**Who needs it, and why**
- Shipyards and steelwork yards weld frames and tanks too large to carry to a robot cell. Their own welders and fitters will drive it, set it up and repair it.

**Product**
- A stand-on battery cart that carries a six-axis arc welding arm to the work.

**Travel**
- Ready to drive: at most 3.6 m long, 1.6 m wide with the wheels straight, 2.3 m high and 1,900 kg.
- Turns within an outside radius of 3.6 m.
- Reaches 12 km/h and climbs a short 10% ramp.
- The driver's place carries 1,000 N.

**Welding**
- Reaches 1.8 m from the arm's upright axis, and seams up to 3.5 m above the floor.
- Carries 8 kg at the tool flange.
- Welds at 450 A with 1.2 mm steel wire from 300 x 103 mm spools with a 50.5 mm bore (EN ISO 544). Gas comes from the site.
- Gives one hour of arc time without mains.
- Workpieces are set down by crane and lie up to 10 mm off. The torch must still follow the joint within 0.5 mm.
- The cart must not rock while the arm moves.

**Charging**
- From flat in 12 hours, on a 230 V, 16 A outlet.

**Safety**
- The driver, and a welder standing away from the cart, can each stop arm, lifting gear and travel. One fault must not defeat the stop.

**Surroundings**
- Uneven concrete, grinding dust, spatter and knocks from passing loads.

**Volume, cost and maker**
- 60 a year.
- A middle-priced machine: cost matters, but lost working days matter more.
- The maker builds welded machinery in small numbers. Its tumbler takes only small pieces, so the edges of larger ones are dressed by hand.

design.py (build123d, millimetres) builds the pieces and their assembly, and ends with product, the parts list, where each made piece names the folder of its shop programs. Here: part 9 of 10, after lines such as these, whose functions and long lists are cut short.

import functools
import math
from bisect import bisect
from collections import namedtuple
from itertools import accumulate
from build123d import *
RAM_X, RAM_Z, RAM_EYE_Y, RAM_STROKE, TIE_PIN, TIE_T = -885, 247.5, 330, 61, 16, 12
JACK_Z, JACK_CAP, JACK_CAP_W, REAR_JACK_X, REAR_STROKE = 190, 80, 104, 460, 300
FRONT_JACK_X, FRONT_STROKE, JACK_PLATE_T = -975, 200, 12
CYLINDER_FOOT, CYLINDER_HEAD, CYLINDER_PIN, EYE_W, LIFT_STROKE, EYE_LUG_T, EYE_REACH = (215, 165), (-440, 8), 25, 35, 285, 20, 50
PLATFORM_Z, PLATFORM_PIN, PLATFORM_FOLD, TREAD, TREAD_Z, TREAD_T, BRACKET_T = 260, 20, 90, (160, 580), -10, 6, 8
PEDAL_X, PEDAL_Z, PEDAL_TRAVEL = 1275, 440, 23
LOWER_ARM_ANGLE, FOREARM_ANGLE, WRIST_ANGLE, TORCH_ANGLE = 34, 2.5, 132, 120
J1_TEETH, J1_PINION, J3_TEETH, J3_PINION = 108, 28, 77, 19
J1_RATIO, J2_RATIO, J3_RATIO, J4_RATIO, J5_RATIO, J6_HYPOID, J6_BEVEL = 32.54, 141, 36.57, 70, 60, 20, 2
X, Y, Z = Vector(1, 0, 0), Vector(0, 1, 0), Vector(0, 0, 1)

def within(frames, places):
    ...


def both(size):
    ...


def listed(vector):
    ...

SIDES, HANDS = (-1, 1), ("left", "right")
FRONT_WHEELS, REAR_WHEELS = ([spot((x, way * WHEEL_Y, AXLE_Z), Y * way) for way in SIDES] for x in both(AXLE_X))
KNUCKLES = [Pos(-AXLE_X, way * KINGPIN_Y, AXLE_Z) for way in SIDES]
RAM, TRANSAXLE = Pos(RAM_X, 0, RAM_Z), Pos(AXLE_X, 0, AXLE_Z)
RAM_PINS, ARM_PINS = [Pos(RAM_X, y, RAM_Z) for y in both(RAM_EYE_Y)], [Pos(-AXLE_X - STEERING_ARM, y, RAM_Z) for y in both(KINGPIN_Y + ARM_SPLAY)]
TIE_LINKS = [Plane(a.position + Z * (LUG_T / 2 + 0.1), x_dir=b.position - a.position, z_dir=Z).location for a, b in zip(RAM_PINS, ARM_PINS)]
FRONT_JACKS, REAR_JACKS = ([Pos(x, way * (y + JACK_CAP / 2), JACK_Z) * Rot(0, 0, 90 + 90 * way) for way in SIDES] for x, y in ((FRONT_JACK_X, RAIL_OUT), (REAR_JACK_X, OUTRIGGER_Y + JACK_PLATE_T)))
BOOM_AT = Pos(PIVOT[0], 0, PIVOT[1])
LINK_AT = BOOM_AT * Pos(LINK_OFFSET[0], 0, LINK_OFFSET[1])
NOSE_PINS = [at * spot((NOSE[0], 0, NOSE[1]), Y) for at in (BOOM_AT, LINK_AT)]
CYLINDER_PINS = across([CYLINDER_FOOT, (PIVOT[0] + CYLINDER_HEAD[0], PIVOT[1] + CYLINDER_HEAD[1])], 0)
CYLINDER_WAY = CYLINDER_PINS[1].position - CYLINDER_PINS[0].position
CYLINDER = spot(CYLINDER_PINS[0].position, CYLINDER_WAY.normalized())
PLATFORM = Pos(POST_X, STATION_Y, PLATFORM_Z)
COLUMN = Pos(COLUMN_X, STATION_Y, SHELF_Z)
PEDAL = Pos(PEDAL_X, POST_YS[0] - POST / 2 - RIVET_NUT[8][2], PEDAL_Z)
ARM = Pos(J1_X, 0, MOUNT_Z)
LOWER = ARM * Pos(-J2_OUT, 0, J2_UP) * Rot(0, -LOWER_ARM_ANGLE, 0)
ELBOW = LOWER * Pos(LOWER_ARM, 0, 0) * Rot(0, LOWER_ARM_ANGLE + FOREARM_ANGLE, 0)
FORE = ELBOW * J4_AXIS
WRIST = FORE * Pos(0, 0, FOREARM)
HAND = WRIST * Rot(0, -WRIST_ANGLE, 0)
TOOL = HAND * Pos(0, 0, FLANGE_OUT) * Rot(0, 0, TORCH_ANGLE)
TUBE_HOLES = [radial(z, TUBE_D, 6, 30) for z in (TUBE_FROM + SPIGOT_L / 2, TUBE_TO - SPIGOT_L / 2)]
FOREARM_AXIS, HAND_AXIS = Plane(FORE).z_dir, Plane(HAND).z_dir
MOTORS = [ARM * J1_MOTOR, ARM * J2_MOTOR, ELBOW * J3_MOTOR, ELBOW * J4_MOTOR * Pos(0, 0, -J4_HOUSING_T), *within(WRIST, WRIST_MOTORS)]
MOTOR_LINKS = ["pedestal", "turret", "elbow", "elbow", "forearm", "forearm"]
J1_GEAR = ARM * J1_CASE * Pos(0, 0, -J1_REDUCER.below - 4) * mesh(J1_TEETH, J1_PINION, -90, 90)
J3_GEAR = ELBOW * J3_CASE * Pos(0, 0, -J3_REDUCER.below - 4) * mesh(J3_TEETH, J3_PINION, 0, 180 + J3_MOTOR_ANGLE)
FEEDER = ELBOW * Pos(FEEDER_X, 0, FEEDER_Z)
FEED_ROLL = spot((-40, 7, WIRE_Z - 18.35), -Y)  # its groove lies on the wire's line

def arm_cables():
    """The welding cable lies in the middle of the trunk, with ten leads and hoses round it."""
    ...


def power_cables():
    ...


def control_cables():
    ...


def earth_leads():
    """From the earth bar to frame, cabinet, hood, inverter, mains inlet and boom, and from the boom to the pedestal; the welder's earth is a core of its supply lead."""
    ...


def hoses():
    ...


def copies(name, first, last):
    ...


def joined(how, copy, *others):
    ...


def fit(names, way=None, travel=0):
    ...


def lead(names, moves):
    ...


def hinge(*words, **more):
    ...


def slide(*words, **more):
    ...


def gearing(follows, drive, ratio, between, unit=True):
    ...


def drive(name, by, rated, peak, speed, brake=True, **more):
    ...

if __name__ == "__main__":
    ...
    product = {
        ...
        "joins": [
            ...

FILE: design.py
            *joined("snap", "Circlip 20-3", "Kingpin-2"), *joined("snap", "Circlip 20-4", "Kingpin-2"), *joined("press", "Hub bearing cup-3", "Wheel hub-2"),
            *joined("press", "Hub bearing cup-4", "Wheel hub-2"), *joined("press", "Hub seal-2", "Wheel hub-2"), *joined("snap", "Hub cap-2", "Wheel hub-2"),
            *joined("snap", "Circlip 16-1", "Tie pin-1"), *joined("snap", "Circlip 16-2", "Tie pin-1"), *joined("snap", "Circlip 16-3", "Tie pin-2"),
            *joined("snap", "Circlip 16-4", "Tie pin-2"), *joined("snap", "Circlip 16-5", "Tie pin-3"), *joined("snap", "Circlip 16-6", "Tie pin-3"),
            *joined("snap", "Circlip 16-7", "Tie pin-4"), *joined("snap", "Circlip 16-8", "Tie pin-4"), *joined("snap", "Circlip 25-1", "Cylinder pin-1"),
            *joined("snap", "Circlip 25-2", "Cylinder pin-1"), *joined("weld", "Link bar-1", "Pivot tube-1"), *joined("weld", "Link bar-2", "Pivot tube-1"),
            *joined("weld", "Nose tube-1", *copies("Link bar", 1, 2)), *joined("press", "Lift bush-1", "Pivot tube-1"), *joined("press", "Lift bush-2", "Pivot tube-1"),
            *joined("press", "Lift bush-3", "Nose tube-1"), *joined("press", "Lift bush-4", "Nose tube-1"), *joined("weld", "Eye lug-3", "Boom cross beam-1"),
            *joined("weld", "Eye lug-4", "Boom cross beam-1"), *joined("weld", "Boom side-1", "Boom cross beam-1"), *joined("weld", "Boom side-2", "Boom cross beam-1"),
            *joined("weld", "Pivot tube-2", *copies("Boom side", 1, 2)), *joined("weld", "Nose tube-2", *copies("Boom side", 1, 2)), *joined("weld", "Boom top-1", *copies("Boom side", 1, 2)),
            *joined("press", "Lift bush-5", "Pivot tube-2"), *joined("press", "Lift bush-6", "Pivot tube-2"), *joined("press", "Lift bush-7", "Nose tube-2"),
            *joined("press", "Lift bush-8", "Nose tube-2"), *joined("snap", "Circlip 25-3", "Cylinder pin-2"), *joined("snap", "Circlip 25-4", "Cylinder pin-2"),
            *joined("magnet", "Work clamp magnet-1", "Boom top-1"), *joined("weld", "Pedestal web-1", "Pedestal plate-1"),
            *joined("weld", "Pedestal cheek-1", "Pedestal plate-1", "Pedestal web-1"), *joined("weld", "Pedestal cheek-2", "Pedestal plate-1", "Pedestal web-1"),
            *joined("weld", "Lid rim-1", "Bay cover-1"), *joined("weld", "Left bay lid-1", "Bay cover-1", "Lid rim-1"), *joined("snap", "Meter box grommet-1", "Left bay lid-1"),
            *joined("glue", "Voltmeter-1", "Voltmeter dial-1"), *joined("glue", "Ammeter-1", "Ammeter dial-1"), *joined("weld", "Lid rim-2", "Bay cover-2"),
            *joined("weld", "Right bay lid-1", "Bay cover-2", "Lid rim-2"), *joined("weld", "Cabinet left side-1", "Cabinet front-1"),
            *joined("weld", "Cabinet right side-1", "Cabinet front-1"), *joined("weld", "Cabinet rear-1", "Cabinet left side-1", "Cabinet right side-1"),
            *joined("weld", "Cabinet foot-1", "Cabinet left side-1"), *joined("weld", "Cabinet foot-2", "Cabinet right side-1"), *joined("weld", "Cabinet bar-1", "Cabinet left side-1"),
            *joined("weld", "Cabinet bar-2", "Cabinet right side-1"), *joined("weld", "Panel bar-1", "Cabinet rear-1"), *joined("weld", "Panel bar-2", "Cabinet rear-1"),
            *joined("weld", "Earth stud-2", "Cabinet left side-1"), *joined("snap", "Cabinet inlet grommet-1", "Cabinet front-1"),
            *joined("snap", "Cabinet outlet grommet-1", "Cabinet rear-1"), *joined("weld", "Hood end-1", "Hood-1"), *joined("weld", "Hood end-2", "Hood-1"),
            *joined("weld", "Earth stud-3", "Hood-1"), *joined("glue", "Remote magnet-1", "Radio remote-1"), *joined("magnet", "Remote magnet-1", "Hood-1"),
            *joined("press", "Post plug-1", "Left post-1"), *joined("press", "Post plug-2", "Right post-1"), *joined("crimp", "Rivet nut 8-1", "Right post-1"),

            *joined("crimp", "Rivet nut 8-2", "Left post-1"), *joined("crimp", "Rivet nut 8-3", "Left post-1"), *joined("weld", "Platform bracket-1", "Tread-1"),
            *joined("weld", "Platform bracket-2", "Tread-1"), *joined("weld", "Front mudguard lip-1", "Front mudguard-1"), *joined("weld", "Front mudguard lip-2", "Front mudguard-2"),
            *joined("weld", "Rear mudguard lip-1", "Rear mudguard-1"), *joined("weld", "Rear mudguard lip-2", "Rear mudguard-2"), *joined("press", "J1 tube seal-1", "Turret-1"),
            *joined("glue", "J1 cable tube-1", "Arm base-1"), *joined("glue", "J1 stator-1", "J1 servo housing-1"), *joined("glue", "J1 magnet rotor-1", "J1 servo shaft-1"),
            *joined("press", "Large servo front bearing inner ring-1", "J1 servo shaft-1"), *joined("press", "Large servo front bearing outer ring-1", "J1 servo housing-1"),
            *joined("press", "Large servo rear bearing inner ring-1", "J1 servo shaft-1"), *joined("press", "Large servo rear bearing outer ring-1", "Large servo shield-1"),
            *joined("press", "Key 5-1", "J1 servo shaft-1"), *joined("glue", "Encoder disc-1", "J1 servo shaft-1"), *joined("press", "Large servo seal-1", "J1 servo housing-1"),
            *joined("press", "Key 6-1", "J1 servo shaft-1"), *joined("press", "J1 pinion-1", "J1 servo shaft-1"), *joined("snap", "Base grommet-1", "Arm base-1"),
            *joined("glue", "J2 stator-1", "J2 servo housing-1"), *joined("glue", "J2 magnet rotor-1", "J2 servo shaft-1"),
            *joined("press", "Large servo front bearing inner ring-2", "J2 servo shaft-1"), *joined("press", "Large servo front bearing outer ring-2", "J2 servo housing-1"),
            *joined("press", "Large servo rear bearing inner ring-2", "J2 servo shaft-1"), *joined("press", "Large servo rear bearing outer ring-2", "Large servo shield-2"),
            *joined("press", "Key 5-2", "J2 servo shaft-1"), *joined("glue", "Encoder disc-2", "J2 servo shaft-1"), *joined("press", "Large servo seal-2", "J2 servo housing-1"),
            *joined("press", "Key 6-2", "J2 servo shaft-1"), *joined("press", "J2 reducer input-1", "J2 servo shaft-1"), *joined("press", "J3 tube seal-1", "Lower arm-1"),
            *joined("press", "Core plug-1", "Lower arm-1"), *joined("press", "Core plug-2", "Lower arm-1"), *joined("glue", "J3 cable tube-1", "Elbow-1"),
            *joined("glue", "J3 stator-1", "J3 servo housing-1"), *joined("glue", "J3 magnet rotor-1", "J3 servo shaft-1"),
            *joined("press", "J3 servo front bearing inner ring-1", "J3 servo shaft-1"), *joined("press", "J3 servo front bearing outer ring-1", "J3 servo housing-1"),
            *joined("press", "J3 servo rear bearing inner ring-1", "J3 servo shaft-1"), *joined("press", "J3 servo rear bearing outer ring-1", "J3 servo shield-1"),
            *joined("press", "Key 4-1", "J3 servo shaft-1"), *joined("glue", "Encoder disc-3", "J3 servo shaft-1"), *joined("press", "J3 servo seal-1", "J3 servo housing-1"),
            *joined("press", "Key 4-2", "J3 servo shaft-1"), *joined("press", "J3 pinion-1", "J3 servo shaft-1"), *joined("press", "J4 front bearing inner ring-1", "J4 shaft-1"),
            *joined("press", "J4 front bearing outer ring-1", "Elbow-1"), *joined("press", "J4 rear bearing inner ring-1", "J4 shaft-1"),
            *joined("press", "J4 rear bearing outer ring-1", "J4 lid-1"), *joined("press", "J4 rear seal-1", "J4 lid-1"), *joined("press", "J4 front seal-1", "Elbow-1"),
            *joined("glue", "Wrist stator-1", "Wrist servo housing-1"), *joined("glue", "Wrist magnet rotor-1", "Wrist servo shaft-1"),
            *joined("press", "Wrist servo front bearing inner ring-1", "Wrist servo shaft-1"), *joined("press", "Wrist servo front bearing outer ring-1", "Wrist servo housing-1"),
            *joined("press", "Wrist servo rear bearing inner ring-1", "Wrist servo shaft-1"), *joined("press", "Wrist servo rear bearing outer ring-1", "Wrist servo shield-1"),
            *joined("press", "Key 2-1", "Wrist servo shaft-1"), *joined("glue", "Encoder disc-4", "Wrist servo shaft-1"), *joined("press", "Wrist servo seal-1", "Wrist servo housing-1"),
            *joined("press", "Key 3-1", "Wrist servo shaft-1"), *joined("press", "J4 hypoid pinion-1", "Wrist servo shaft-1"), *joined("snap", "J3 grommet-1", "J3 hub cover-1"),
            *joined("press", "J6 front seal-1", "J6 cap-1"), *joined("press", "J6 bearing inner ring-1", "J6 shaft-1"), *joined("press", "Bevel wheel-1", "J6 shaft-1"),
            *joined("press", "J6 bearing outer ring-1", "Hand housing-1"), *joined("press", "J6 rear seal-1", "Hand housing-1"),
            *joined("press", "Idler bearing outer ring-1", "J5 hypoid wheel-1"), *joined("glue", "Wrist stator-2", "Wrist servo housing-2"),
            *joined("glue", "Wrist magnet rotor-2", "Wrist servo shaft-2"), *joined("press", "Wrist servo front bearing inner ring-2", "Wrist servo shaft-2"),
            *joined("press", "Wrist servo front bearing outer ring-2", "Wrist servo housing-2"), *joined("press", "Wrist servo rear bearing inner ring-2", "Wrist servo shaft-2"),
            *joined("press", "Wrist servo rear bearing outer ring-2", "Wrist servo shield-2"), *joined("press", "Key 2-2", "Wrist servo shaft-2"),
            *joined("glue", "Encoder disc-5", "Wrist servo shaft-2"), *joined("press", "Wrist servo seal-2", "Wrist servo housing-2"), *joined("press", "Key 3-2", "Wrist servo shaft-2"),
            *joined("press", "J5 hypoid pinion-1", "Wrist servo shaft-2"), *joined("press", "Wrist pinion bearing inner ring-1", "J5 hypoid pinion-1"),
            *joined("press", "Pinion needle bearing-1", "Wrist case-1"), *joined("glue", "Wrist stator-3", "Wrist servo housing-3"),
            *joined("glue", "Wrist magnet rotor-3", "Wrist servo shaft-3"), *joined("press", "Wrist servo front bearing inner ring-3", "Wrist servo shaft-3"),
            *joined("press", "Wrist servo front bearing outer ring-3", "Wrist servo housing-3"), *joined("press", "Wrist servo rear bearing inner ring-3", "Wrist servo shaft-3"),
            *joined("press", "Wrist servo rear bearing outer ring-3", "Wrist servo shield-3"), *joined("press", "Key 2-3", "Wrist servo shaft-3"),
            *joined("glue", "Encoder disc-6", "Wrist servo shaft-3"), *joined("press", "Wrist servo seal-3", "Wrist servo housing-3"), *joined("press", "Key 3-3", "Wrist servo shaft-3"),
            *joined("press", "J6 hypoid pinion-1", "Wrist servo shaft-3"), *joined("press", "Wrist pinion bearing inner ring-2", "J6 hypoid pinion-1"),
            *joined("press", "Pinion needle bearing-2", "Wrist case-1"), *joined("press", "Key 5-3", "Bevel pinion-1"), *joined("press", "J6 hypoid wheel-1", "Bevel pinion-1"),
            *joined("press", "Idler end bearing outer ring-1", "Wrist lid-1"), *joined("snap", "Feeder grommet-1", "Feeder case-1"), *joined("crimp", "Rivet nut 5-1", "Feeder case-1"),
            *joined("crimp", "Rivet nut 5-2", "Feeder case-1"),
            *joined("weld", "Boom bottom-1", *copies("Boom side", 1, 2)), *joined("weld", "Earth stud-4", "Boom top-1"), *joined("weld", "Earth stud-5", "Pedestal plate-1"),
            *joined("press", "Pedestal plate-1", *copies("Base dowel", 1, 2)), *joined("press", "Forearm head-1", *copies("Small dowel", 1, 2)),
            *joined("press", "Small dowel-3", "J6 shaft-1"), *joined("press", "Small dowel-4", "Torch body-1"),
            *joined("press", "Wrist pinion bearing inner ring-3", "J4 hypoid pinion-1"), *joined("press", "Pinion needle bearing-3", "J4 pinion housing-1"),
            *joined("snap", "Socket bush-1", "Feeder case-1"),
        ],
        "joints": [
            hinge("steering wheel", "frame", "steering wheel", COLUMN, Z),  # oil couples it to the steering rod, 3.8 turns from lock to lock; no couple is listed
            slide("steering", "frame", "steering rod", RAM, Y, both(RAM_STROKE)),
            *(hinge(f"{hand} knuckle", "frame", f"{hand} knuckle", at, Z) for hand, at in zip(HANDS, KNUCKLES)),  # knuckles and tie links take their range from the rod's stroke
            *(hinge(f"{hand} tie link", "steering rod", f"{hand} tie link", at, Z) for hand, at in zip(HANDS, TIE_LINKS)),
            *(hinge(f"{hand} front wheel", f"{hand} knuckle", f"{hand} front wheel", at, Y) for hand, at in zip(HANDS, FRONT_WHEELS)),
            *(hinge(f"{hand} rear wheel", "frame", f"{hand} rear wheel", at, Y) for hand, at in zip(HANDS, REAR_WHEELS)),
            *(slide(f"{hand} front jack", "frame", f"{hand} front jack", at, -Z, (0, FRONT_STROKE)) for hand, at in zip(HANDS, FRONT_JACKS)),
            *(slide(f"{hand} rear jack", "frame", f"{hand} rear jack", at, -Z, (0, REAR_STROKE)) for hand, at in zip(HANDS, REAR_JACKS)),
            hinge("platform", "frame", "platform", PLATFORM, -Y, (0, PLATFORM_FOLD), holds_by="hand"),  # it lies on its stop, and the pot magnet keeps it folded
            hinge("pedal", "frame", "pedal", PEDAL, Y, (0, PEDAL_TRAVEL), holds_by=["Pedal housing-1", "Pedal-1"]),
            hinge("boom", "frame", "boom", BOOM_AT, Y),  # boom, link, levelling and swing take their range, 62 degrees at the boom, from the lift's stroke
            hinge("link", "frame", "link", LINK_AT, Y),
            hinge("levelling", "boom", "pedestal", NOSE_PINS[0], Y),
            hinge("cylinder swing", "frame", "cylinder", CYLINDER, Y),
            slide("lift", "cylinder", "lift rod", CYLINDER, CYLINDER_WAY.normalized(), (0, LIFT_STROKE)),
            hinge("J1", "pedestal", "turret", ARM, Z, both(170)),
            hinge("J2", "turret", "lower arm", LOWER, -Y, (-LOWER_ARM_ANGLE, 235 - LOWER_ARM_ANGLE)),
            hinge("J3", "lower arm", "elbow", ELBOW, Y, (-126, 329)),
            hinge("J4", "elbow", "forearm", FORE, FOREARM_AXIS, both(190)),
            hinge("J5", "forearm", "hand", WRIST, Y, (WRIST_ANGLE - 180, WRIST_ANGLE + 180)),
            hinge("J6", "hand", "flange", HAND, HAND_AXIS, both(450)),
            hinge("J1 gear", "pedestal", "J1 gear", J1_GEAR, Z),
            hinge("J3 gear", "elbow", "J3 gear", J3_GEAR, Y),
            hinge("J6 idler", "forearm", "J6 idler", WRIST, Y),
            *(hinge(f"J{k + 1} rotor", on, f"J{k + 1} rotor", MOTORS[k], Plane(MOTORS[k]).z_dir) for k, on in enumerate(MOTOR_LINKS)),
            hinge("wire feed", "elbow", "feed roll", FEEDER * FEED_ROLL, Y),
        ],
        "stops": [{"joint": "platform", "at": PLATFORM_FOLD, "between": ["Tread-1", "Platform magnet-1"]}],
        "loops": [
            *({"between": [f"{hand} tie link", f"{hand} knuckle"], "at": listed(at.position), "axis": listed(Z)} for hand, at in zip(HANDS, ARM_PINS)),
            {"between": ["link", "pedestal"], "at": listed(NOSE_PINS[1].position), "axis": listed(Y)},
            {"between": ["lift rod", "boom"], "at": listed(CYLINDER_PINS[1].position), "axis": listed(Y)},
        ],
        "couples": [
            gearing("J1 gear", "J1", J1_RATIO, ["J1 reducer input-1", "J1 reducer carrier-1"]),
            gearing("J1 rotor", "J1 gear", -J1_TEETH / J1_PINION, ["J1 pinion-1", "J1 centre gear-1"], unit=False),
            gearing("J2 rotor", "J2", -J2_RATIO, ["J2 reducer input-1", "J2 reducer carrier-1"]),
            gearing("J3 gear", "J3", -J3_RATIO, ["J3 reducer input-1", "J3 reducer carrier-1"]),
            gearing("J3 rotor", "J3 gear", -J3_TEETH / J3_PINION, ["J3 pinion-1", "J3 centre gear-1"], unit=False),
            gearing("J4 rotor", "J4", J4_RATIO, ["J4 hypoid pinion-1", "J4 hypoid wheel-1"]),
            gearing("J5 rotor", "J5", J5_RATIO, ["J5 hypoid pinion-1", "J5 hypoid wheel-1"]),
            gearing("J6 idler", "J6", -J6_BEVEL, ["Bevel pinion-1", "Bevel wheel-1"]),  # the idler also turns with J5, one to one, which the controller makes up for
            gearing("J6 rotor", "J6 idler", J6_HYPOID, ["J6 hypoid pinion-1", "J6 hypoid wheel-1"]),
        ],
        "rolls": {"along": listed(-X), "wheels": [[f"{hand} {end.lower()} wheel", f"{end} tyre-{k + 1}"] for end in ("Front", "Rear") for k, hand in enumerate(HANDS)]},
        "drives": [
            *(drive(f"{hand} rear wheel", ["Transaxle-1", f"Half shaft-{k + 1}"], 130, 450, 900) for k, hand in enumerate(HANDS)),  # one motor drives both through the differential
            drive("steering", ["Steering cylinder-1", "Steering rod-1"], 6000, 7800, 50, False),
            # What brakes the jacks and the lift is their check and load-holding valves
            *(drive(f"{hand} {end.lower()} jack", [f"{end} jack-{k + 1}", f"{end} jack rod-{k + 1}"], 19000, 23000, 40) for end in ("Front", "Rear") for k, hand in enumerate(HANDS)),
            drive("lift", ["Lift cylinder-1", "Lift rod-1"], 31000, 37000, 26),
            drive("J1", ["J1 stator-1", "J1 magnet rotor-1"], 440, 1200, 210),
            # At full reach the controller takes 0.5 s to J2's top speed, which keeps the tilt on J1 within 1760 N m; the peak is for stops
            drive("J2", ["J2 stator-1", "J2 magnet rotor-1"], 980, 2400, 210),
            drive("J3", ["J3 stator-1", "J3 magnet rotor-1"], 300, 660, 220),
            drive("J4", ["Wrist stator-1", "Wrist magnet rotor-1"], 33, 95, 430),
            drive("J5", ["Wrist stator-2", "Wrist magnet rotor-2"], 28, 82, 450),
            drive("J6", ["Wrist stator-3", "Wrist magnet rotor-3"], 18, 55, 720, **{"with": "J5"}),
            drive("wire feed", ["Wire drive-1", "Feed roll-1"], 3.5, 7, 1150, False),
        ],
        "tools": [{"on": "J6 shaft-1", "at": listed(TOOL.position), "payload_kg": 8}],
        "carries": [{"on": ["Tread-1"], "newtons": 1000}],
        # Supply rails
        #   48 V, 580 A at the welder's full output: six batteries in parallel (125 A fuse in each, so 375 A at most on a bay's 120 mm2 leads), through main fuse (710 A), main contactor and shunt
        #   in the meter box, and by two 120 mm2 leads to the bar of three contactors and the fuse block; all returns meet on the negative bar.
        #   The main switch turns the batteries on and closes the main contactor. Switch, coil, voltmeter and lamps are fed only from the terminal of the 6 A fuse; the ammeter's leads are fused at the shunt.
        #   Contactor 1 (315 A fuse) feeds the traction controller (110 A rated, 350 A for two minutes: transaxle motor and parking brake), contactor 2 (80 A) the pump's start relay (60 A),
        #   contactor 3 (630 A) the inverter (560 A). The processor closes the start relay only while a valve works or the cart is set to drive.
        #   The fuse block feeds the converter (25 A) and takes the charger's 70 A (80 A).
        #   230 V, 16 A: mains inlet through the residual current breaker to the charger. The earth bar bonds inlet, panel, frame, cabinet, hood, inverter, boom and pedestal.
        #   400 V, 32 A three-phase: inverter to welder, whose 500 A go by trunk, feeder and torch to the work and come back by the magnet clamp; drive, spool and torch are insulated from the arm.
        #   200 V, 16 A three-phase: inverter to the six amplifiers (45 A peak each).
        #   283 to 400 V DC link: five jumpers join the six amplifiers, so that each brakes into the one resistor. It takes 8 kW at 400 V; J2 returns 3.1 kW when it lowers the arm at top speed.
        #   24 V, 40 A: converter to the distributor, whose seven fuses feed 1 the processor with valves and torch cleaner (10 A), 2 the feed controller with wire drive and gas valve (10 A),
        #   3 the cooler (15 A), all by 1.5 mm2, 4 the beacon (1 A) and 5 the fan (4 A) by 0.5 mm2, 6 the receiver (2 A) and 7 the stop board (7.5 A) by 1 mm2.
        #   Each servo has one hybrid lead: motor and encoder to its amplifier, brake to its output on the brake board, and a pair to the encoders' back-up cells in the base.
        #   The stop button and the receiver's contacts lie in series in both channels of the stop board. Its output (24 V, 4.5 A) is the only supply of the brake board,
        #   of the amplifiers' safe torque off inputs and of the interlock relay, so a stop closes all brakes and drops the three contactors whatever the processor does.
        #   The interlock closes contactor 2 in drive and weld mode, and tells the processor which it is. In drive mode the processor runs the pump for the steering, and then gives its release
        #   if the encoders showed the arm stowed when its brakes closed. Contactor 1 closes in drive mode with that release, the platform down, a driver on it, jacks and lift home and no mains;
        #   contactor 3 in weld mode, with the platform empty or folded and the jacks out.
        #   Pedal and drive switch go to the traction controller, and the lift's transducer to the processor, which also sets the welder. Seam finder and shock sensor go by the torch's sensor lead
        #   and the signal socket to the feed controller, which gives them 24 V (2 A) and puts them on the processor's bus.
        # Shielding gas comes from the site's bottle to the gas inlet, and through the valve in the feeder to the torch. Cooling water goes from the cooler to the torch and back.
        "cables": [*arm_cables(), *power_cables(), *control_cables(), *earth_leads(), *hoses()],
        "order": [
            fit(["Frame rail-1"]), fit(copies("Cross beam", 1, 2), Y, 50), fit(["Belly plate-1"], Y, 50), fit(["Nose plate-1"], Y, 50), fit(["Frame rail-2"], Y, 50),
            fit(["Outrigger-1"], Y, 900), fit(["Axle beam-1"], -Z, 230), fit(copies("Kingpin lug", 1, 2), Z, 40), fit(copies("Kingpin lug", 3, 4), -Z, 40), fit(["Axle pad-1"], -Y, 90),
            fit(["Axle pad-2"], Y, 90), fit(copies("Eye lug", 1, 2), Z, 560), fit(["Jack plate-1"], -Y, 30), fit(["Jack plate-2"], Y, 30), fit(["Bulkhead-1"], X, 30), fit(["Deck-1"], Z, 60),
            fit(copies("Deck gusset", 1, 2), -Z, 520), fit(["Tray floor-1"], -Y, 440), fit(["Tray floor-2"], Y, 440), fit(copies("Tray wall", 1, 2), Z, 550), fit(["Left post-1"], X, 70),
            fit(["Right post-1"], X, 70), fit(["Steering shelf-1"], X, 70), fit(["Grab handle-1"], X, 260), fit(["Back guard-1"], X, 220), fit(["Hand rail-1"], Z, 70),
            fit(["Back hoop-1"], Z, 150), fit(["Back elbow-1"], -Y, 130), fit(["Back plate-1"], Z, 240), fit(["Strut lug-1"], Y, 30), fit(copies("Deck grommet", 1, 2), Z, 20),
            fit(["Pedal lead grommet-1"], Z, 20), fit(copies("Rail grommet", 1, 2), -Y, 25), fit(copies("Rail grommet", 3, 4), Y, 25), fit(["Hose grommet-1"], X, 20),
            fit(["Platform magnet-1"], X, 50), fit(["Presence sensor-1"], X, 55), fit(["Platform switch-1"], X, 55), fit(copies("Panel nut", 9, 10), -X, 45),
            fit(["Bolt 8x16-1"], -X, 30), fit(["Earth stud-1"], Z, 25), fit(["Lock nut 6-1"], Z, 15), fit(["Welder-1"], Z, 700),
            fit(["Inverter-1"], Z, 700), fit(["Torch cooler-1"], Z, 700), fit(copies("Bolt 8x16", 2, 13), -Z, 30), fit(["Transaxle-1", *copies("Half shaft", 1, 2)], -Z, 460),
            lead(copies("Axle bolt", 1, 4), [170 * Z, -480 * Y]), lead(copies("Axle bolt", 5, 8), [170 * Z, 480 * Y]), fit(["Steering cylinder-1", "Steering rod-1"], -Z, 220),
            fit(copies("Cap screw 8x20", 1, 8), -X, 35),
            {"group": "left knuckle", "steps": [
                fit(["Knuckle-1"]), fit(["Steering arm-1"], -X, 20), fit(["Spindle-1"], -Y, 80), fit(["Kingpin bush-1"], Z, 30), fit(["Kingpin bush-2"], -Z, 30)]},
            fit(["@left knuckle"], -Y, 120), fit(["Kingpin-1"], Z, 160), fit(["Circlip 20-1"], Z, 10), fit(["Circlip 20-2"], -Z, 10), fit(["Kingpin screw-1", "Kingpin screw-3"], -X, 25),
            {"group": "left hub", "steps": [
                fit(["Wheel hub-1"]), fit(["Hub bearing cup-1", "Hub bearing cone-1"], Y, 35), fit(["Hub bearing cup-2", "Hub bearing cone-2"], -Y, 35), fit(["Hub seal-1"], Y, 15)]},
            fit(["@left hub"], -Y, 110), fit(["Hub washer-1"], -Y, 30), fit(["Hub nut-1"], -Y, 30), fit(["Split pin-1"], X, 45), fit(["Hub cap-1"], -Y, 40),
            {"group": "right knuckle", "steps": [
                fit(["Knuckle-2"]), fit(["Steering arm-2"], -X, 20), fit(["Spindle-2"], Y, 80), fit(["Kingpin bush-3"], Z, 30), fit(["Kingpin bush-4"], -Z, 30)]},
            fit(["@right knuckle"], Y, 120), fit(["Kingpin-2"], Z, 160), fit(["Circlip 20-3"], Z, 10), fit(["Circlip 20-4"], -Z, 10), fit(["Kingpin screw-2", "Kingpin screw-4"], X, 25),
            {"group": "right hub", "steps": [
                fit(["Wheel hub-2"]), fit(["Hub bearing cup-3", "Hub bearing cone-3"], -Y, 35), fit(["Hub bearing cup-4", "Hub bearing cone-4"], Y, 35), fit(["Hub seal-2"], -Y, 15)]},
            fit(["@right hub"], Y, 110), fit(["Hub washer-2"], Y, 30), fit(["Hub nut-2"], Y, 30), fit(["Split pin-2"], X, 45), fit(["Hub cap-2"], Y, 40), fit(copies("Tie link", 1, 2), Z, 30),
            fit(copies("Tie pin", 1, 4), Z, 45), fit(["Pin shim 16-1", "Pin shim 16-3", "Pin shim 16-5", "Pin shim 16-7"], Z, 10),
            fit(["Pin shim 16-2", "Pin shim 16-4", "Pin shim 16-6", "Pin shim 16-8"], -Z, 10), fit(["Circlip 16-1", "Circlip 16-3", "Circlip 16-5", "Circlip 16-7"], Z, 10),
            fit(["Circlip 16-2", "Circlip 16-4", "Circlip 16-6", "Circlip 16-8"], -Z, 10), fit(["Front jack-1", "Front jack rod-1"], -Y, 100),
            fit(["Front jack-2", "Front jack rod-2"], Y, 100), fit(copies("Bolt 10x25", 1, 4), Y, 30), fit(copies("Bolt 10x25", 5, 8), -Y, 30), fit(copies("Jack foot", 1, 2), -Z, 40),
            fit(copies("Jack foot screw", 1, 2), -Z, 55), fit(["Rear jack-1", "Rear jack rod-1"], -Y, 100), fit(["Rear jack-2", "Rear jack rod-2"], Y, 100),
            lead(copies("Bolt 10x25", 9, 12), [30 * Y, 110 * X, -200 * Y]), lead(copies("Bolt 10x25", 13, 16), [-30 * Y, 110 * X, 200 * Y]), fit(copies("Jack foot", 3, 4), -Z, 40),
            fit(copies("Jack foot screw", 3, 4), -Z, 55), fit(["Jack guard-1"], -Y, 110), fit(["Jack guard-2"], Y, 110),
            fit([*copies("Button screw 5x10", 1, 2), *copies("Button screw 5x10", 7, 8)], -X, 20), fit(copies("Button screw 5x10", 3, 6), X, 20), fit(["Power pack-1"], Z, 560),
            fit(["Valve block-1"], Z, 560), fit(copies("Bolt 10x25", 17, 20), -Z, 35), fit(copies("Bolt 8x16", 14, 17), -Z, 30), fit(["Lift cylinder-1", "Lift rod-1"], Z, 560),
            fit(["Cylinder pin-1"], Y, 95), fit(["Pin shim 25-1"], Y, 10), fit(["Pin shim 25-2"], -Y, 10), fit(["Circlip 25-1"], Y, 10), fit(["Circlip 25-2"], -Y, 10),
            {"group": "link", "steps": [
                fit(["Pivot tube-1"]), fit(["Link bar-1"], -Y, 160), fit(["Link bar-2"], Y, 160), fit(["Nose tube-1"], Y, 365), fit(["Lift bush-1", "Lift bush-3"], Y, 40),
                fit(["Lift bush-2", "Lift bush-4"], -Y, 40)]},
            fit(["@link"], Z, 400),
            {"group": "boom", "steps": [
                fit(["Boom cross beam-1"]), fit(copies("Eye lug", 3, 4), X, 20), fit(["Boom side-1"], -Y, 20), fit(["Boom side-2"], Y, 20), fit(["Pivot tube-2"], Y, 505),
                fit(["Nose tube-2"], Y, 365), fit(["Boom top-1"], Z, 20), fit(["Boom bottom-1"], -Z, 90), fit(["Earth stud-4"], Z, 20), fit(["Lock nut 6-8"], Z, 15),
                fit(["Lift bush-5", "Lift bush-7"], Y, 40), fit(["Lift bush-6", "Lift bush-8"], -Y, 40)]},
            fit(["@boom"], Z, 300), fit(copies("Pin shim 40", 1, 2), Z, 100), fit(copies("Pin shim 40", 3, 4), Z, 340),
            fit(copies("Frame pin", 1, 2), -Y, 550), fit(copies("Pin keeper", 1, 2), Z, 12), fit(copies("Keeper screw", 1, 4), -Y, 30),
            fit(["Cylinder pin-2"], Y, 320), fit(["Pin shim 25-3"], Y, 10), fit(["Pin shim 25-4"], -Y, 10), fit(["Circlip 25-3"], Y, 10), fit(["Circlip 25-4"], -Y, 10),
            fit(copies("Cable guide", 1, 2), Z, 80), fit(copies("Button screw 6x12", 11, 14), Z, 20), fit(["Work clamp magnet-1"], Z, 65),
            {"group": "pedestal", "steps": [
                fit(["Pedestal plate-1"]), fit(["Pedestal web-1"], -Z, 20), fit(copies("Pedestal cheek", 1, 2), -Z, 130), fit(["Hatch cover-1"], -Z, 10),
                fit(copies("Button screw 5x8", 1, 4), -Z, 20), fit(["Earth stud-5"], Z, 20), fit(["Lock nut 6-9"], Z, 15), fit(copies("Base dowel", 1, 2), Z, 30),
                fit(["Torch cleaner-1"], Z, 20), fit(copies("Torch cleaner bolt", 1, 4), -Z, 50)]},
            fit(["@pedestal"], Z, 400), lead(copies("Pin shim 40", 5, 6), [130 * X, 200 * Z]), lead(copies("Pin shim 40", 7, 8), [200 * X, 420 * Z]),
            fit(copies("Nose pin", 1, 2), -Y, 410), fit(copies("Pin keeper", 3, 4), Z, 12), fit(copies("Keeper screw", 5, 8), -Y, 30),
            fit(copies("Battery", 1, 6), Z, 640), fit(copies("Bolt 8x16", 18, 29), -Z, 30), fit(["Bay hood-1"], -Y, 460), fit(["Bay hood-2"], Y, 460),
            fit([*copies("Button screw 5x8", 5, 6), *copies("Button screw 5x8", 11, 12)], -X, 20), fit(copies("Button screw 5x8", 7, 10), X, 20),
            {"group": "left bay cover", "steps": [
                fit(["Bay cover-1"]), fit(["Lid rim-1"], Z, 50), fit(["Left bay lid-1"], Z, 70),
                {"group": "meter case", "steps": [
                    fit(["Meter case-1"]), fit(["Main contactor-1"], -Y, 140), fit(["Main fuse-1"], -Y, 140), fit(["Shunt-1"], -Y, 140), fit(copies("Button screw 5x10", 9, 14), Y, 20)]},
                fit(["@meter case"], Z, 20), fit(copies("Button screw 6x12", 1, 4), -Z, 25), fit(copies("Lock nut 6", 2, 5), Z, 15), fit(["Meter box grommet-1"], Z, 20),
                {"group": "meter panel", "steps": [
                    fit(["Meter panel-1"]), fit(["Voltmeter-1", "Voltmeter dial-1"], -Y, 65), fit(["Ammeter-1", "Ammeter dial-1"], -Y, 65), fit(copies("Cap screw 3x6", 1, 4), Y, 50),
                    fit(["Red lamp-1"], -Y, 70), fit(["Green lamp-1"], -Y, 70), fit(["Main switch-1"], -Y, 80), fit(copies("Panel nut", 1, 3), Y, 60)]},
                fit(["@meter panel"], -Y, 70), fit(copies("Tapping screw", 1, 2), -X, 25), fit(copies("Tapping screw", 3, 4), X, 25)]},
            fit(["@left bay cover"], Z, 450),
            {"group": "right bay cover", "steps": [
                fit(["Bay cover-2"]), fit(["Lid rim-2"], Z, 50), fit(["Right bay lid-1"], Z, 70)]},
            fit(["@right bay cover"], Z, 450), fit([*copies("Button screw 5x8", 13, 14), *copies("Button screw 5x8", 19, 20)], -X, 20), fit(copies("Button screw 5x8", 15, 18), X, 20),
            {"group": "cabinet", "steps": [
                fit(["Cabinet front-1"]), fit(["Cabinet left side-1"], -Y, 20), fit(["Cabinet right side-1"], Y, 20), fit(["Cabinet rear-1"], X, 20),
                fit(copies("Cabinet foot", 1, 2), Z, 380), fit(copies("Cabinet bar", 1, 2), Z, 60), fit(copies("Panel bar", 1, 2), Z, 360), fit(["Nameplate-1"], -Y, 20),
                fit(copies("Nameplate screw", 1, 4), -Y, 20), fit(copies("Lock nut 4", 1, 4), Y, 15), fit(["Cabinet fan-1"], X, 90), fit(["Fan filter-1"], -X, 20), fit(copies("Button screw 5x12", 1, 4), -X, 30),
                fit(["Mains breaker-1"], Y, 20), fit(copies("Button screw 5x12", 5, 6), Y, 110), fit(copies("Lock nut 5", 3, 4), -Y, 15),
                fit(["Mains inlet-1"], Y, 80), fit(copies("Cap screw 4x16", 1, 4), Y, 30), fit(copies("Lock nut 4", 5, 8), -Y, 15), fit(["Gas inlet-1"], -X, 70),
                fit(["Panel nut-4"], X, 45), fit(["Earth stud-2"], Y, 25), fit(["Lock nut 6-6"], Y, 15), fit(["Cabinet inlet grommet-1"], -X, 15), fit(["Cabinet outlet grommet-1"], X, 15),
                {"group": "mounting panel", "steps": [
                    fit(["Mounting panel-1"]), fit(copies("Servo amplifier", 1, 6), -X, 20), fit(["Processor-1"], -X, 20), fit(["Converter-1"], -X, 20), fit(["Distributor-1"], -X, 20),
                    fit(["Braking resistor-1"], -X, 20), fit(["Traction controller-1"], -X, 20), fit(["Charger-1"], -X, 20), fit(copies("Contactor", 1, 3), -X, 20), fit(["Fuse block-1"], -X, 20),
                    fit(["Radio receiver-1"], -X, 20), fit(["Interlock relay-1"], -X, 20), fit(["Negative bar-1"], -X, 20), fit(["Earth bar-1"], -X, 20), fit(copies("Cap screw 5x10", 1, 46), -X, 20),
                    fit(copies("Board standoff", 1, 8), -X, 25), fit(["Stop board-1"], -X, 10), fit(["Brake board-1"], -X, 10), fit(copies("Cap screw 3x6", 5, 12), -X, 15)]},
                lead(["@mounting panel"], [-60 * X, 480 * Z]), lead(copies("Cap screw 5x10", 47, 50), [-60 * X, 480 * Z])]},
            lead(["@cabinet"], [170 * Z, -25 * X, 530 * Z]), fit(copies("Button screw 6x12", 19, 22), Z, 25), fit(copies("Intake filter", 1, 3), -X, 40), fit(copies("Tapping screw", 5, 16), -X, 30),
            {"group": "hood", "steps": [
                fit(["Hood-1"]), fit(copies("Hood end", 1, 2), -Z, 290), fit(["Beacon-1"], Z, 150), fit(["Panel nut-5"], -Z, 20), fit(["Earth stud-3"], Y, 25), fit(["Lock nut 6-7"], Y, 15)]},
            lead(["@hood"], [150 * Z, -25 * X, 180 * Z]), fit(copies("Button screw 5x8", 21, 22), -Y, 20), fit(copies("Button screw 5x8", 23, 24), Y, 20),
            {"group": "remote", "steps": [
                fit(["Radio remote-1"]), fit(["Remote magnet-1"], -Z, 15)]},
            fit(["@remote"], Z, 30), fit(["Steering unit-1", "Steering spool-1"], -Z, 20), fit(["Steering column-1", "Column shaft-1"], Z, 40), fit(copies("Column screw", 1, 4), Z, 50),
            fit(["Stop button-1"], Z, 100), fit(["Drive switch-1"], Z, 90), fit(["Mode switch-1"], Z, 90), fit(["Panel nut-8"], -Z, 55),
            fit(copies("Panel nut", 6, 7), -Z, 60), fit(["Steering wheel-1"], Z, 95), fit(["Steering wheel nut-1"], Z, 40),
            fit(copies("Post plug", 1, 2), Z, 25), fit(["Back pad-1"], -X, 50), fit(copies("Button screw 6x12", 5, 8), X, 25), fit(["Rivet nut 8-1"], Y, 30),
            fit(copies("Rivet nut 8", 2, 3), -Y, 30), fit(["Guard strut-1"], Y, 20), fit(["Bolt 8x30-3"], Y, 45), fit(["Bolt 8x16-30"], Y, 30),
            {"group": "platform", "steps": [
                fit(["Tread-1"]), fit(copies("Platform bracket", 1, 2), -Z, 60)]},
            fit(["@platform"], X, 80), fit(["Platform pin-1"], -Y, 475), fit(["Pin cap-1"], -Y, 25), fit(["Pin washer-1"], Y, 15), fit(["Cap screw 8x20-9"], -Y, 35),
            fit(["Cap screw 8x20-10"], Y, 35), fit(["Pedal bracket-1"], -Y, 20), fit(copies("Bolt 8x30", 1, 2), -Y, 40), fit(["Pedal housing-1", "Pedal-1"], X, 60),
            fit(copies("Button screw 6x12", 9, 10), -Y, 25), fit(["Mudguard stay-1", "Mudguard stay-3"], -Y, 460), fit(["Mudguard stay-2", "Mudguard stay-4"], Y, 460),
            fit([*copies("Bolt 8x16", 31, 34), *copies("Bolt 8x16", 39, 42)], -Y, 35), fit([*copies("Bolt 8x16", 35, 38), *copies("Bolt 8x16", 43, 46)], Y, 35),
            {"group": "left front mudguard", "steps": [
                fit(["Front mudguard-1"]), fit(["Front mudguard lip-1"], -Y, 20)]},
            fit(["@left front mudguard"], -Y, 160),
            {"group": "right front mudguard", "steps": [
                fit(["Front mudguard-2"]), fit(["Front mudguard lip-2"], Y, 20)]},
            fit(["@right front mudguard"], Y, 160), fit(copies("Mudguard screw", 1, 3), -Y, 20), fit(copies("Mudguard screw", 4, 6), Y, 20), fit(["Front rim-1", "Front tyre-1"], -Y, 160),
            fit(["Front rim-2", "Front tyre-2"], Y, 160), fit(copies("Wheel bolt", 1, 4), -Y, 35), fit(copies("Wheel bolt", 5, 8), Y, 35),
            {"group": "left rear mudguard", "steps": [
                fit(["Rear mudguard-1"]), fit(["Rear mudguard lip-1"], -Y, 20)]},
            fit(["@left rear mudguard"], -Y, 160),
            {"group": "right rear mudguard", "steps": [
                fit(["Rear mudguard-2"]), fit(["Rear mudguard lip-2"], Y, 20)]},
            fit(["@right rear mudguard"], Y, 160), fit(copies("Mudguard screw", 7, 8), -Y, 20), fit(copies("Mudguard screw", 9, 10), Y, 20), fit(["Rear rim-1", "Rear tyre-1"], -Y, 160),
            fit(["Rear rim-2", "Rear tyre-2"], Y, 160), fit(copies("Wheel bolt", 9, 13), -Y, 35), fit(copies("Wheel bolt", 14, 18), Y, 35),
            {"group": "arm", "steps": [
                fit(["Arm base-1"]),
                {"group": "turret", "steps": [
                    fit(["Turret-1"]), fit(["J1 tube seal-1"], -Z, 20),
                    fit(["J1 reducer case-1", "J1 reducer carrier-1", *copies("J1 main bearing", 1, 2), "J1 reducer seal-1", "J1 reducer input-1"], -Z, 30),
                    fit(copies("J1 output screw", 1, 8), -Z, 95), fit(["J1 centre gear-1"], -Z, 25), fit(copies("Cap screw 4x16", 5, 10), -Z, 30)]},
                fit(["@turret"], Z, 120), fit(copies("J1 case screw", 1, 9), -Z, 190), fit(["J1 cable tube-1"], -Z, 310),
                {"group": "J1 servo", "steps": [
                    fit(["J1 servo housing-1"]), fit(["J1 stator-1", "J1 windings-1"], -Z, 65),
                    {"group": "J1 rotor", "steps": [
                        fit(["J1 servo shaft-1"]), fit(["J1 magnet rotor-1"], -Z, 105), fit(["Large servo front bearing inner ring-1", "Large servo front bearing outer ring-1"], Z, 65),
                        fit(["Large servo rear bearing inner ring-1", "Large servo rear bearing outer ring-1"], -Z, 65)]},
                    fit(["@J1 rotor"], -Z, 125), fit(["Large servo shim-1"], -Z, 65), fit(["Large servo shield-1"], -Z, 65), fit(["Key 5-1"], X, 15),
                    fit(["Large brake-1", "Large brake disc-1"], -Z, 50), fit(copies("Large brake screw", 1, 3), -Z, 45), fit(["Encoder-1", "Encoder disc-1"], -Z, 20),
                    fit(copies("Encoder screw", 1, 2), -Z, 20), fit(["Large servo cap-1"], -Z, 60), fit(copies("Cap screw 4x25", 1, 4), -Z, 35), fit(["Large motor socket-1"], -Z, 40),
                    fit(["Large servo seal-1"], Z, 45), fit(["Key 6-1"], X, 15), fit(["J1 pinion-1"], Z, 35), fit(["Set screw-1"], Y, 15)]},
                fit(["@J1 servo"], -Z, 220), fit(copies("Cap screw 8x20", 11, 14), -Z, 35), fit(copies("Grease plug", 1, 2), -Z, 15), fit(["Encoder battery box-1"], -Y, 45),
                fit(copies("Cap screw 5x14", 14, 15), -Y, 25), fit(["Base grommet-1"], X, 25), fit(["J1 stop bolt-1"], Y, 35),
                fit(["J2 reducer case-1", "J2 reducer carrier-1", *copies("J2 main bearing", 1, 2), "J2 reducer seal-1"], Y, 100), fit(copies("J2 case screw", 1, 12), Y, 60),
                {"group": "J2 servo", "steps": [
                    fit(["J2 servo housing-1"]), fit(["J2 stator-1", "J2 windings-1"], -Y, 90),
                    {"group": "J2 rotor", "steps": [
                        fit(["J2 servo shaft-1"]), fit(["J2 magnet rotor-1"], -Y, 130), fit(["Large servo front bearing inner ring-2", "Large servo front bearing outer ring-2"], Y, 65),
                        fit(["Large servo rear bearing inner ring-2", "Large servo rear bearing outer ring-2"], -Y, 65)]},
                    fit(["@J2 rotor"], -Y, 150), fit(["Large servo shim-2"], -Y, 65), fit(["Large servo shield-2"], -Y, 65), fit(["Key 5-2"], X, 15),
                    fit(["Large brake-2", "Large brake disc-2"], -Y, 50), fit(copies("Large brake screw", 4, 6), -Y, 45), fit(["Encoder-2", "Encoder disc-2"], -Y, 20),
                    fit(copies("Encoder screw", 3, 4), -Y, 20), fit(["Large servo cap-2"], -Y, 60), fit(copies("Cap screw 4x25", 5, 8), -Y, 35), fit(["Large motor socket-2"], -Y, 40),
                    fit(["Large servo seal-2"], Y, 45), fit(["Key 6-2"], X, 15), fit(["J2 reducer input-1"], Y, 35), fit(["Set screw-2"], -Z, 15)]},
                fit(["@J2 servo"], -Y, 130), fit(copies("J2 servo screw", 1, 4), -Y, 40), fit(copies("Grease plug", 3, 4), -Y, 15), fit(["J2 cover-1"], -Y, 230),
                fit(copies("Cap screw 5x14", 1, 4), -Y, 25), fit(["Lower arm-1"], Y, 120), fit(["J3 tube seal-1"], -Y, 20), fit(copies("J2 output screw", 1, 12), Y, 100),
                fit(copies("Core plug", 1, 2), -Y, 20),
                {"group": "elbow", "steps": [
                    fit(["Elbow-1"]), fit(["J3 cable tube-1"], -Y, 140),
                    {"group": "J3 reducer", "steps": [
                        fit(["J3 reducer case-1", "J3 reducer carrier-1", *copies("J3 main bearing", 1, 2), "J3 reducer seal-1", "J3 reducer input-1"]), fit(["J3 centre gear-1"], -Y, 25),
                        fit(copies("Cap screw 4x16", 11, 16), -Y, 30)]},
                    fit(["@J3 reducer"], Y, 130), fit(copies("J3 case screw", 1, 8), Y, 50),
                    {"group": "J3 servo", "steps": [
                        fit(["J3 servo housing-1"]), fit(["J3 stator-1", "J3 windings-1"], -Y, 63),
                        {"group": "J3 rotor", "steps": [
                            fit(["J3 servo shaft-1"]), fit(["J3 magnet rotor-1"], -Y, 103), fit(["J3 servo front bearing inner ring-1", "J3 servo front bearing outer ring-1"], Y, 65),
                            fit(["J3 servo rear bearing inner ring-1", "J3 servo rear bearing outer ring-1"], -Y, 65)]},
                        fit(["@J3 rotor"], -Y, 123), fit(["J3 servo shim-1"], -Y, 65), fit(["J3 servo shield-1"], -Y, 65), fit(["Key 4-1"], -FOREARM_AXIS, 10),
                        fit(["J3 brake-1", "J3 brake disc-1"], -Y, 50), fit(copies("J3 brake screw", 1, 3), -Y, 40), fit(["Encoder-3", "Encoder disc-3"], -Y, 20),
                        fit(copies("Encoder screw", 5, 6), -Y, 20), fit(["J3 servo cap-1"], -Y, 55), fit(copies("J3 servo tie screw", 1, 4), -Y, 30), fit(["Angled motor socket-1"], -Y, 30),
                        fit(["J3 servo seal-1"], Y, 45), fit(["Key 4-2"], -FOREARM_AXIS, 10), fit(["J3 pinion-1"], Y, 35), fit(["Set screw-3"], -Plane(ELBOW).z_dir, 15)]},
                    fit(["@J3 servo"], -Y, 140), fit(copies("J3 servo screw", 1, 4), -Y, 30), fit(copies("Grease plug", 5, 6), -Y, 15),
                    {"group": "J4 spindle", "steps": [
                        fit(["J4 shaft-1"]), fit(["J4 front bearing inner ring-1", "J4 front bearing outer ring-1"], FOREARM_AXIS, 80), fit(["J4 hypoid wheel-1"], -FOREARM_AXIS, 80),
                        fit(copies("J4 wheel screw", 1, 6), -FOREARM_AXIS, 70), fit(["J4 rear bearing inner ring-1", "J4 rear bearing outer ring-1"], -FOREARM_AXIS, 35)]},
                    fit(["@J4 spindle"], -FOREARM_AXIS, 260), fit(["J4 shim-1"], -FOREARM_AXIS, 25), fit(["J4 lid-1"], -FOREARM_AXIS, 40), fit(copies("Grease plug", 7, 8), -FOREARM_AXIS, 15),
                    fit(copies("J4 lid screw", 1, 8), -FOREARM_AXIS, 30), fit(["J4 rear seal-1"], -FOREARM_AXIS, 20), fit(["J4 front seal-1"], FOREARM_AXIS, 70),
                    {"group": "J4 servo", "steps": [
                        fit(["Wrist servo housing-1"]), fit(["Wrist stator-1", "Wrist windings-1"], -Y, 64),
                        {"group": "J4 rotor", "steps": [
                            fit(["Wrist servo shaft-1"]), fit(["Wrist magnet rotor-1"], -Y, 104),
                            fit(["Wrist servo front bearing inner ring-1", "Wrist servo front bearing outer ring-1"], Y, 65),
                            fit(["Wrist servo rear bearing inner ring-1", "Wrist servo rear bearing outer ring-1"], -Y, 65)]},
                        fit(["@J4 rotor"], -Y, 124), fit(["Wrist servo shim-1"], -Y, 65), fit(["Wrist servo shield-1"], -Y, 65), fit(["Key 2-1"], -FOREARM_AXIS, 10),
                        fit(["Wrist brake-1", "Wrist brake disc-1"], -Y, 50), fit(copies("Wrist brake screw", 1, 3), -Y, 30), fit(["Encoder-4", "Encoder disc-4"], -Y, 20),
                        fit(copies("Encoder screw", 7, 8), -Y, 20), fit(["Wrist servo cap-1"], -Y, 40), fit(copies("Wrist servo tie screw", 1, 4), -Y, 25),
                        fit(["Angled motor socket-2"], -Y, 30), fit(["Wrist servo seal-1"], Y, 45), fit(["Key 3-1"], -FOREARM_AXIS, 10), fit(["J4 hypoid pinion-1"], Y, 30),
                        fit(["Set screw-4"], -Plane(ELBOW).z_dir, 15), fit(["Pinion spacer-3"], Y, 120), fit(["Wrist pinion bearing inner ring-3", "Wrist pinion bearing outer ring-3"], Y, 110),
                        fit(["Pinion nut-3"], Y, 95), fit(["Pinion shim-3"], Y, 95), fit(["J4 pinion housing-1"], Y, 125), fit(["Pinion needle bearing-3"], Y, 70)]},
                    fit(["@J4 servo"], -Y, 110), fit(copies("J4 servo screw", 1, 4), -Y, 60), fit(["J4 cover-1"], -Y, 165), fit(copies("Cap screw 5x14", 5, 6), -Y, 165),
                    fit(["J3 cover-1"], -Y, 180), fit(copies("Cap screw 5x14", 7, 9), -Y, 25)]},
                fit(["@elbow"], -Y, 40), fit(copies("J3 output screw", 1, 12), Y, 130), 
                {"group": "shoulder cover", "steps": [
                    fit(["J2 hub cover-1"]), fit(copies("Harness clip", 1, 2), Y, 30), fit(copies("Button screw 5x12", 7, 8), Y, 40), fit(copies("Lock nut 5", 1, 2), -Y, 15)]},
                fit(["@shoulder cover"], Y, 30), fit(["J3 hub cover-1"], Y, 10),
                fit(copies("Hub cover screw", 1, 8), Y, 20), fit(["J3 grommet-1"], Y, 15), fit(["Forearm tube-1"], FOREARM_AXIS, 60), fit(["Forearm head-1"], FOREARM_AXIS, 60),
                fit(["Forearm screw-1"], Plane((within(FORE, TUBE_HOLES[0] + TUBE_HOLES[1]))[0]).z_dir, 25), fit(["Forearm screw-2", "Forearm screw-8"], Y, 25),
                fit(["Forearm screw-3"], Plane((within(FORE, TUBE_HOLES[0] + TUBE_HOLES[1]))[2]).z_dir, 25),
                fit(["Forearm screw-4"], Plane((within(FORE, TUBE_HOLES[0] + TUBE_HOLES[1]))[3]).z_dir, 25), fit(["Forearm screw-5", "Forearm screw-11"], -Y, 25),
                fit(["Forearm screw-6"], Plane((within(FORE, TUBE_HOLES[0] + TUBE_HOLES[1]))[5]).z_dir, 25),
                fit(["Forearm screw-7"], Plane((within(FORE, TUBE_HOLES[0] + TUBE_HOLES[1]))[6]).z_dir, 25),
                fit(["Forearm screw-9"], Plane((within(FORE, TUBE_HOLES[0] + TUBE_HOLES[1]))[8]).z_dir, 25),
                fit(["Forearm screw-10"], Plane((within(FORE, TUBE_HOLES[0] + TUBE_HOLES[1]))[9]).z_dir, 25),
                fit(["Forearm screw-12"], Plane((within(FORE, TUBE_HOLES[0] + TUBE_HOLES[1]))[11]).z_dir, 25),
                {"group": "wrist", "steps": [
                    fit(["Wrist case-1"]), fit(["J5 bearing outer ring-1", "J5 bearing inner ring-1"], -Y, 25), fit(copies("J5 bearing screw", 1, 8), -Y, 30),
                    {"group": "hand", "steps": [
                        fit(["J6 shaft-1"]),
                        {"group": "J6 cap", "steps": [
                            fit(["J6 cap-1"]), fit(["J6 front seal-1"], HAND_AXIS, 15)]},
                        fit(["@J6 cap"], -HAND_AXIS, 120), fit(["J6 bearing inner ring-1", "J6 bearing outer ring-1"], -HAND_AXIS, 110), fit(["Bevel wheel-1"], -HAND_AXIS, 100),
                        fit(["Set screw-5"], Y, 15), fit(["Set screw-6"], -Y, 15), fit(["Hand housing-1"], -HAND_AXIS, 110), fit(copies("J6 cap screw", 1, 6), HAND_AXIS, 30),
                        fit(["J6 rear seal-1"], -HAND_AXIS, 15)]},
                    {"group": "idler", "steps": [  # pressed together on the bench, with the bevel pinion's face on the anvil
                        fit(["J5 hypoid wheel-1"]), fit(["Idler bearing inner ring-1", "Idler bearing outer ring-1"], Y, 30), fit(["Bevel pinion-1"], -Y, 80), fit(["Idler spacer-1"], Y, 70),
                        fit(["Key 5-3"], Plane(WRIST).x_dir, 10), fit(["J6 hypoid wheel-1"], Y, 35), fit(["Idler end bearing inner ring-1", "Idler end bearing outer ring-1"], Y, 15)]},
                    fit(["@hand"], -Y, 30), fit(["@idler"], Y, 100), fit(copies("Cap screw 4x25", 9, 16), Y, 80),
                    {"group": "J5 servo", "steps": [
                        fit(["Wrist servo housing-2"]), fit(["Wrist stator-2", "Wrist windings-2"], -FOREARM_AXIS, 64),
                        {"group": "J5 rotor", "steps": [
                            fit(["Wrist servo shaft-2"]), fit(["Wrist magnet rotor-2"], -FOREARM_AXIS, 104),
                            fit(["Wrist servo front bearing inner ring-2", "Wrist servo front bearing outer ring-2"], FOREARM_AXIS, 65),
                            fit(["Wrist servo rear bearing inner ring-2", "Wrist servo rear bearing outer ring-2"], -FOREARM_AXIS, 65)]},
                        fit(["@J5 rotor"], -FOREARM_AXIS, 124), fit(["Wrist servo shim-2"], -FOREARM_AXIS, 65), fit(["Wrist servo shield-2"], -FOREARM_AXIS, 65),
                        fit(["Key 2-2"], Plane(ELBOW).z_dir, 10), fit(["Wrist brake-2", "Wrist brake disc-2"], -FOREARM_AXIS, 50), fit(copies("Wrist brake screw", 4, 6), -FOREARM_AXIS, 30),
                        fit(["Encoder-5", "Encoder disc-5"], -FOREARM_AXIS, 20), fit(copies("Encoder screw", 9, 10), -FOREARM_AXIS, 20), fit(["Wrist servo cap-2"], -FOREARM_AXIS, 40),
                        fit(copies("Wrist servo tie screw", 5, 8), -FOREARM_AXIS, 25), fit(["Straight motor socket-1"], -FOREARM_AXIS, 45), fit(["Wrist servo seal-2"], FOREARM_AXIS, 45),
                        fit(["Key 3-2"], Plane(ELBOW).z_dir, 10), fit(["J5 hypoid pinion-1"], FOREARM_AXIS, 30), fit(["Set screw-7"], Y, 15),
                        fit(["Pinion spacer-1"], FOREARM_AXIS, 125), fit(["Wrist pinion bearing inner ring-1", "Wrist pinion bearing outer ring-1"], FOREARM_AXIS, 110), fit(["Pinion nut-1"], FOREARM_AXIS, 95)]},
                    fit(["Pinion needle bearing-1"], -FOREARM_AXIS, 95), fit(["Pinion shim-1"], -FOREARM_AXIS, 40), fit(["@J5 servo"], -FOREARM_AXIS, 130),
                    fit(copies("Cap screw 4x16", 17, 20), -FOREARM_AXIS, 30),
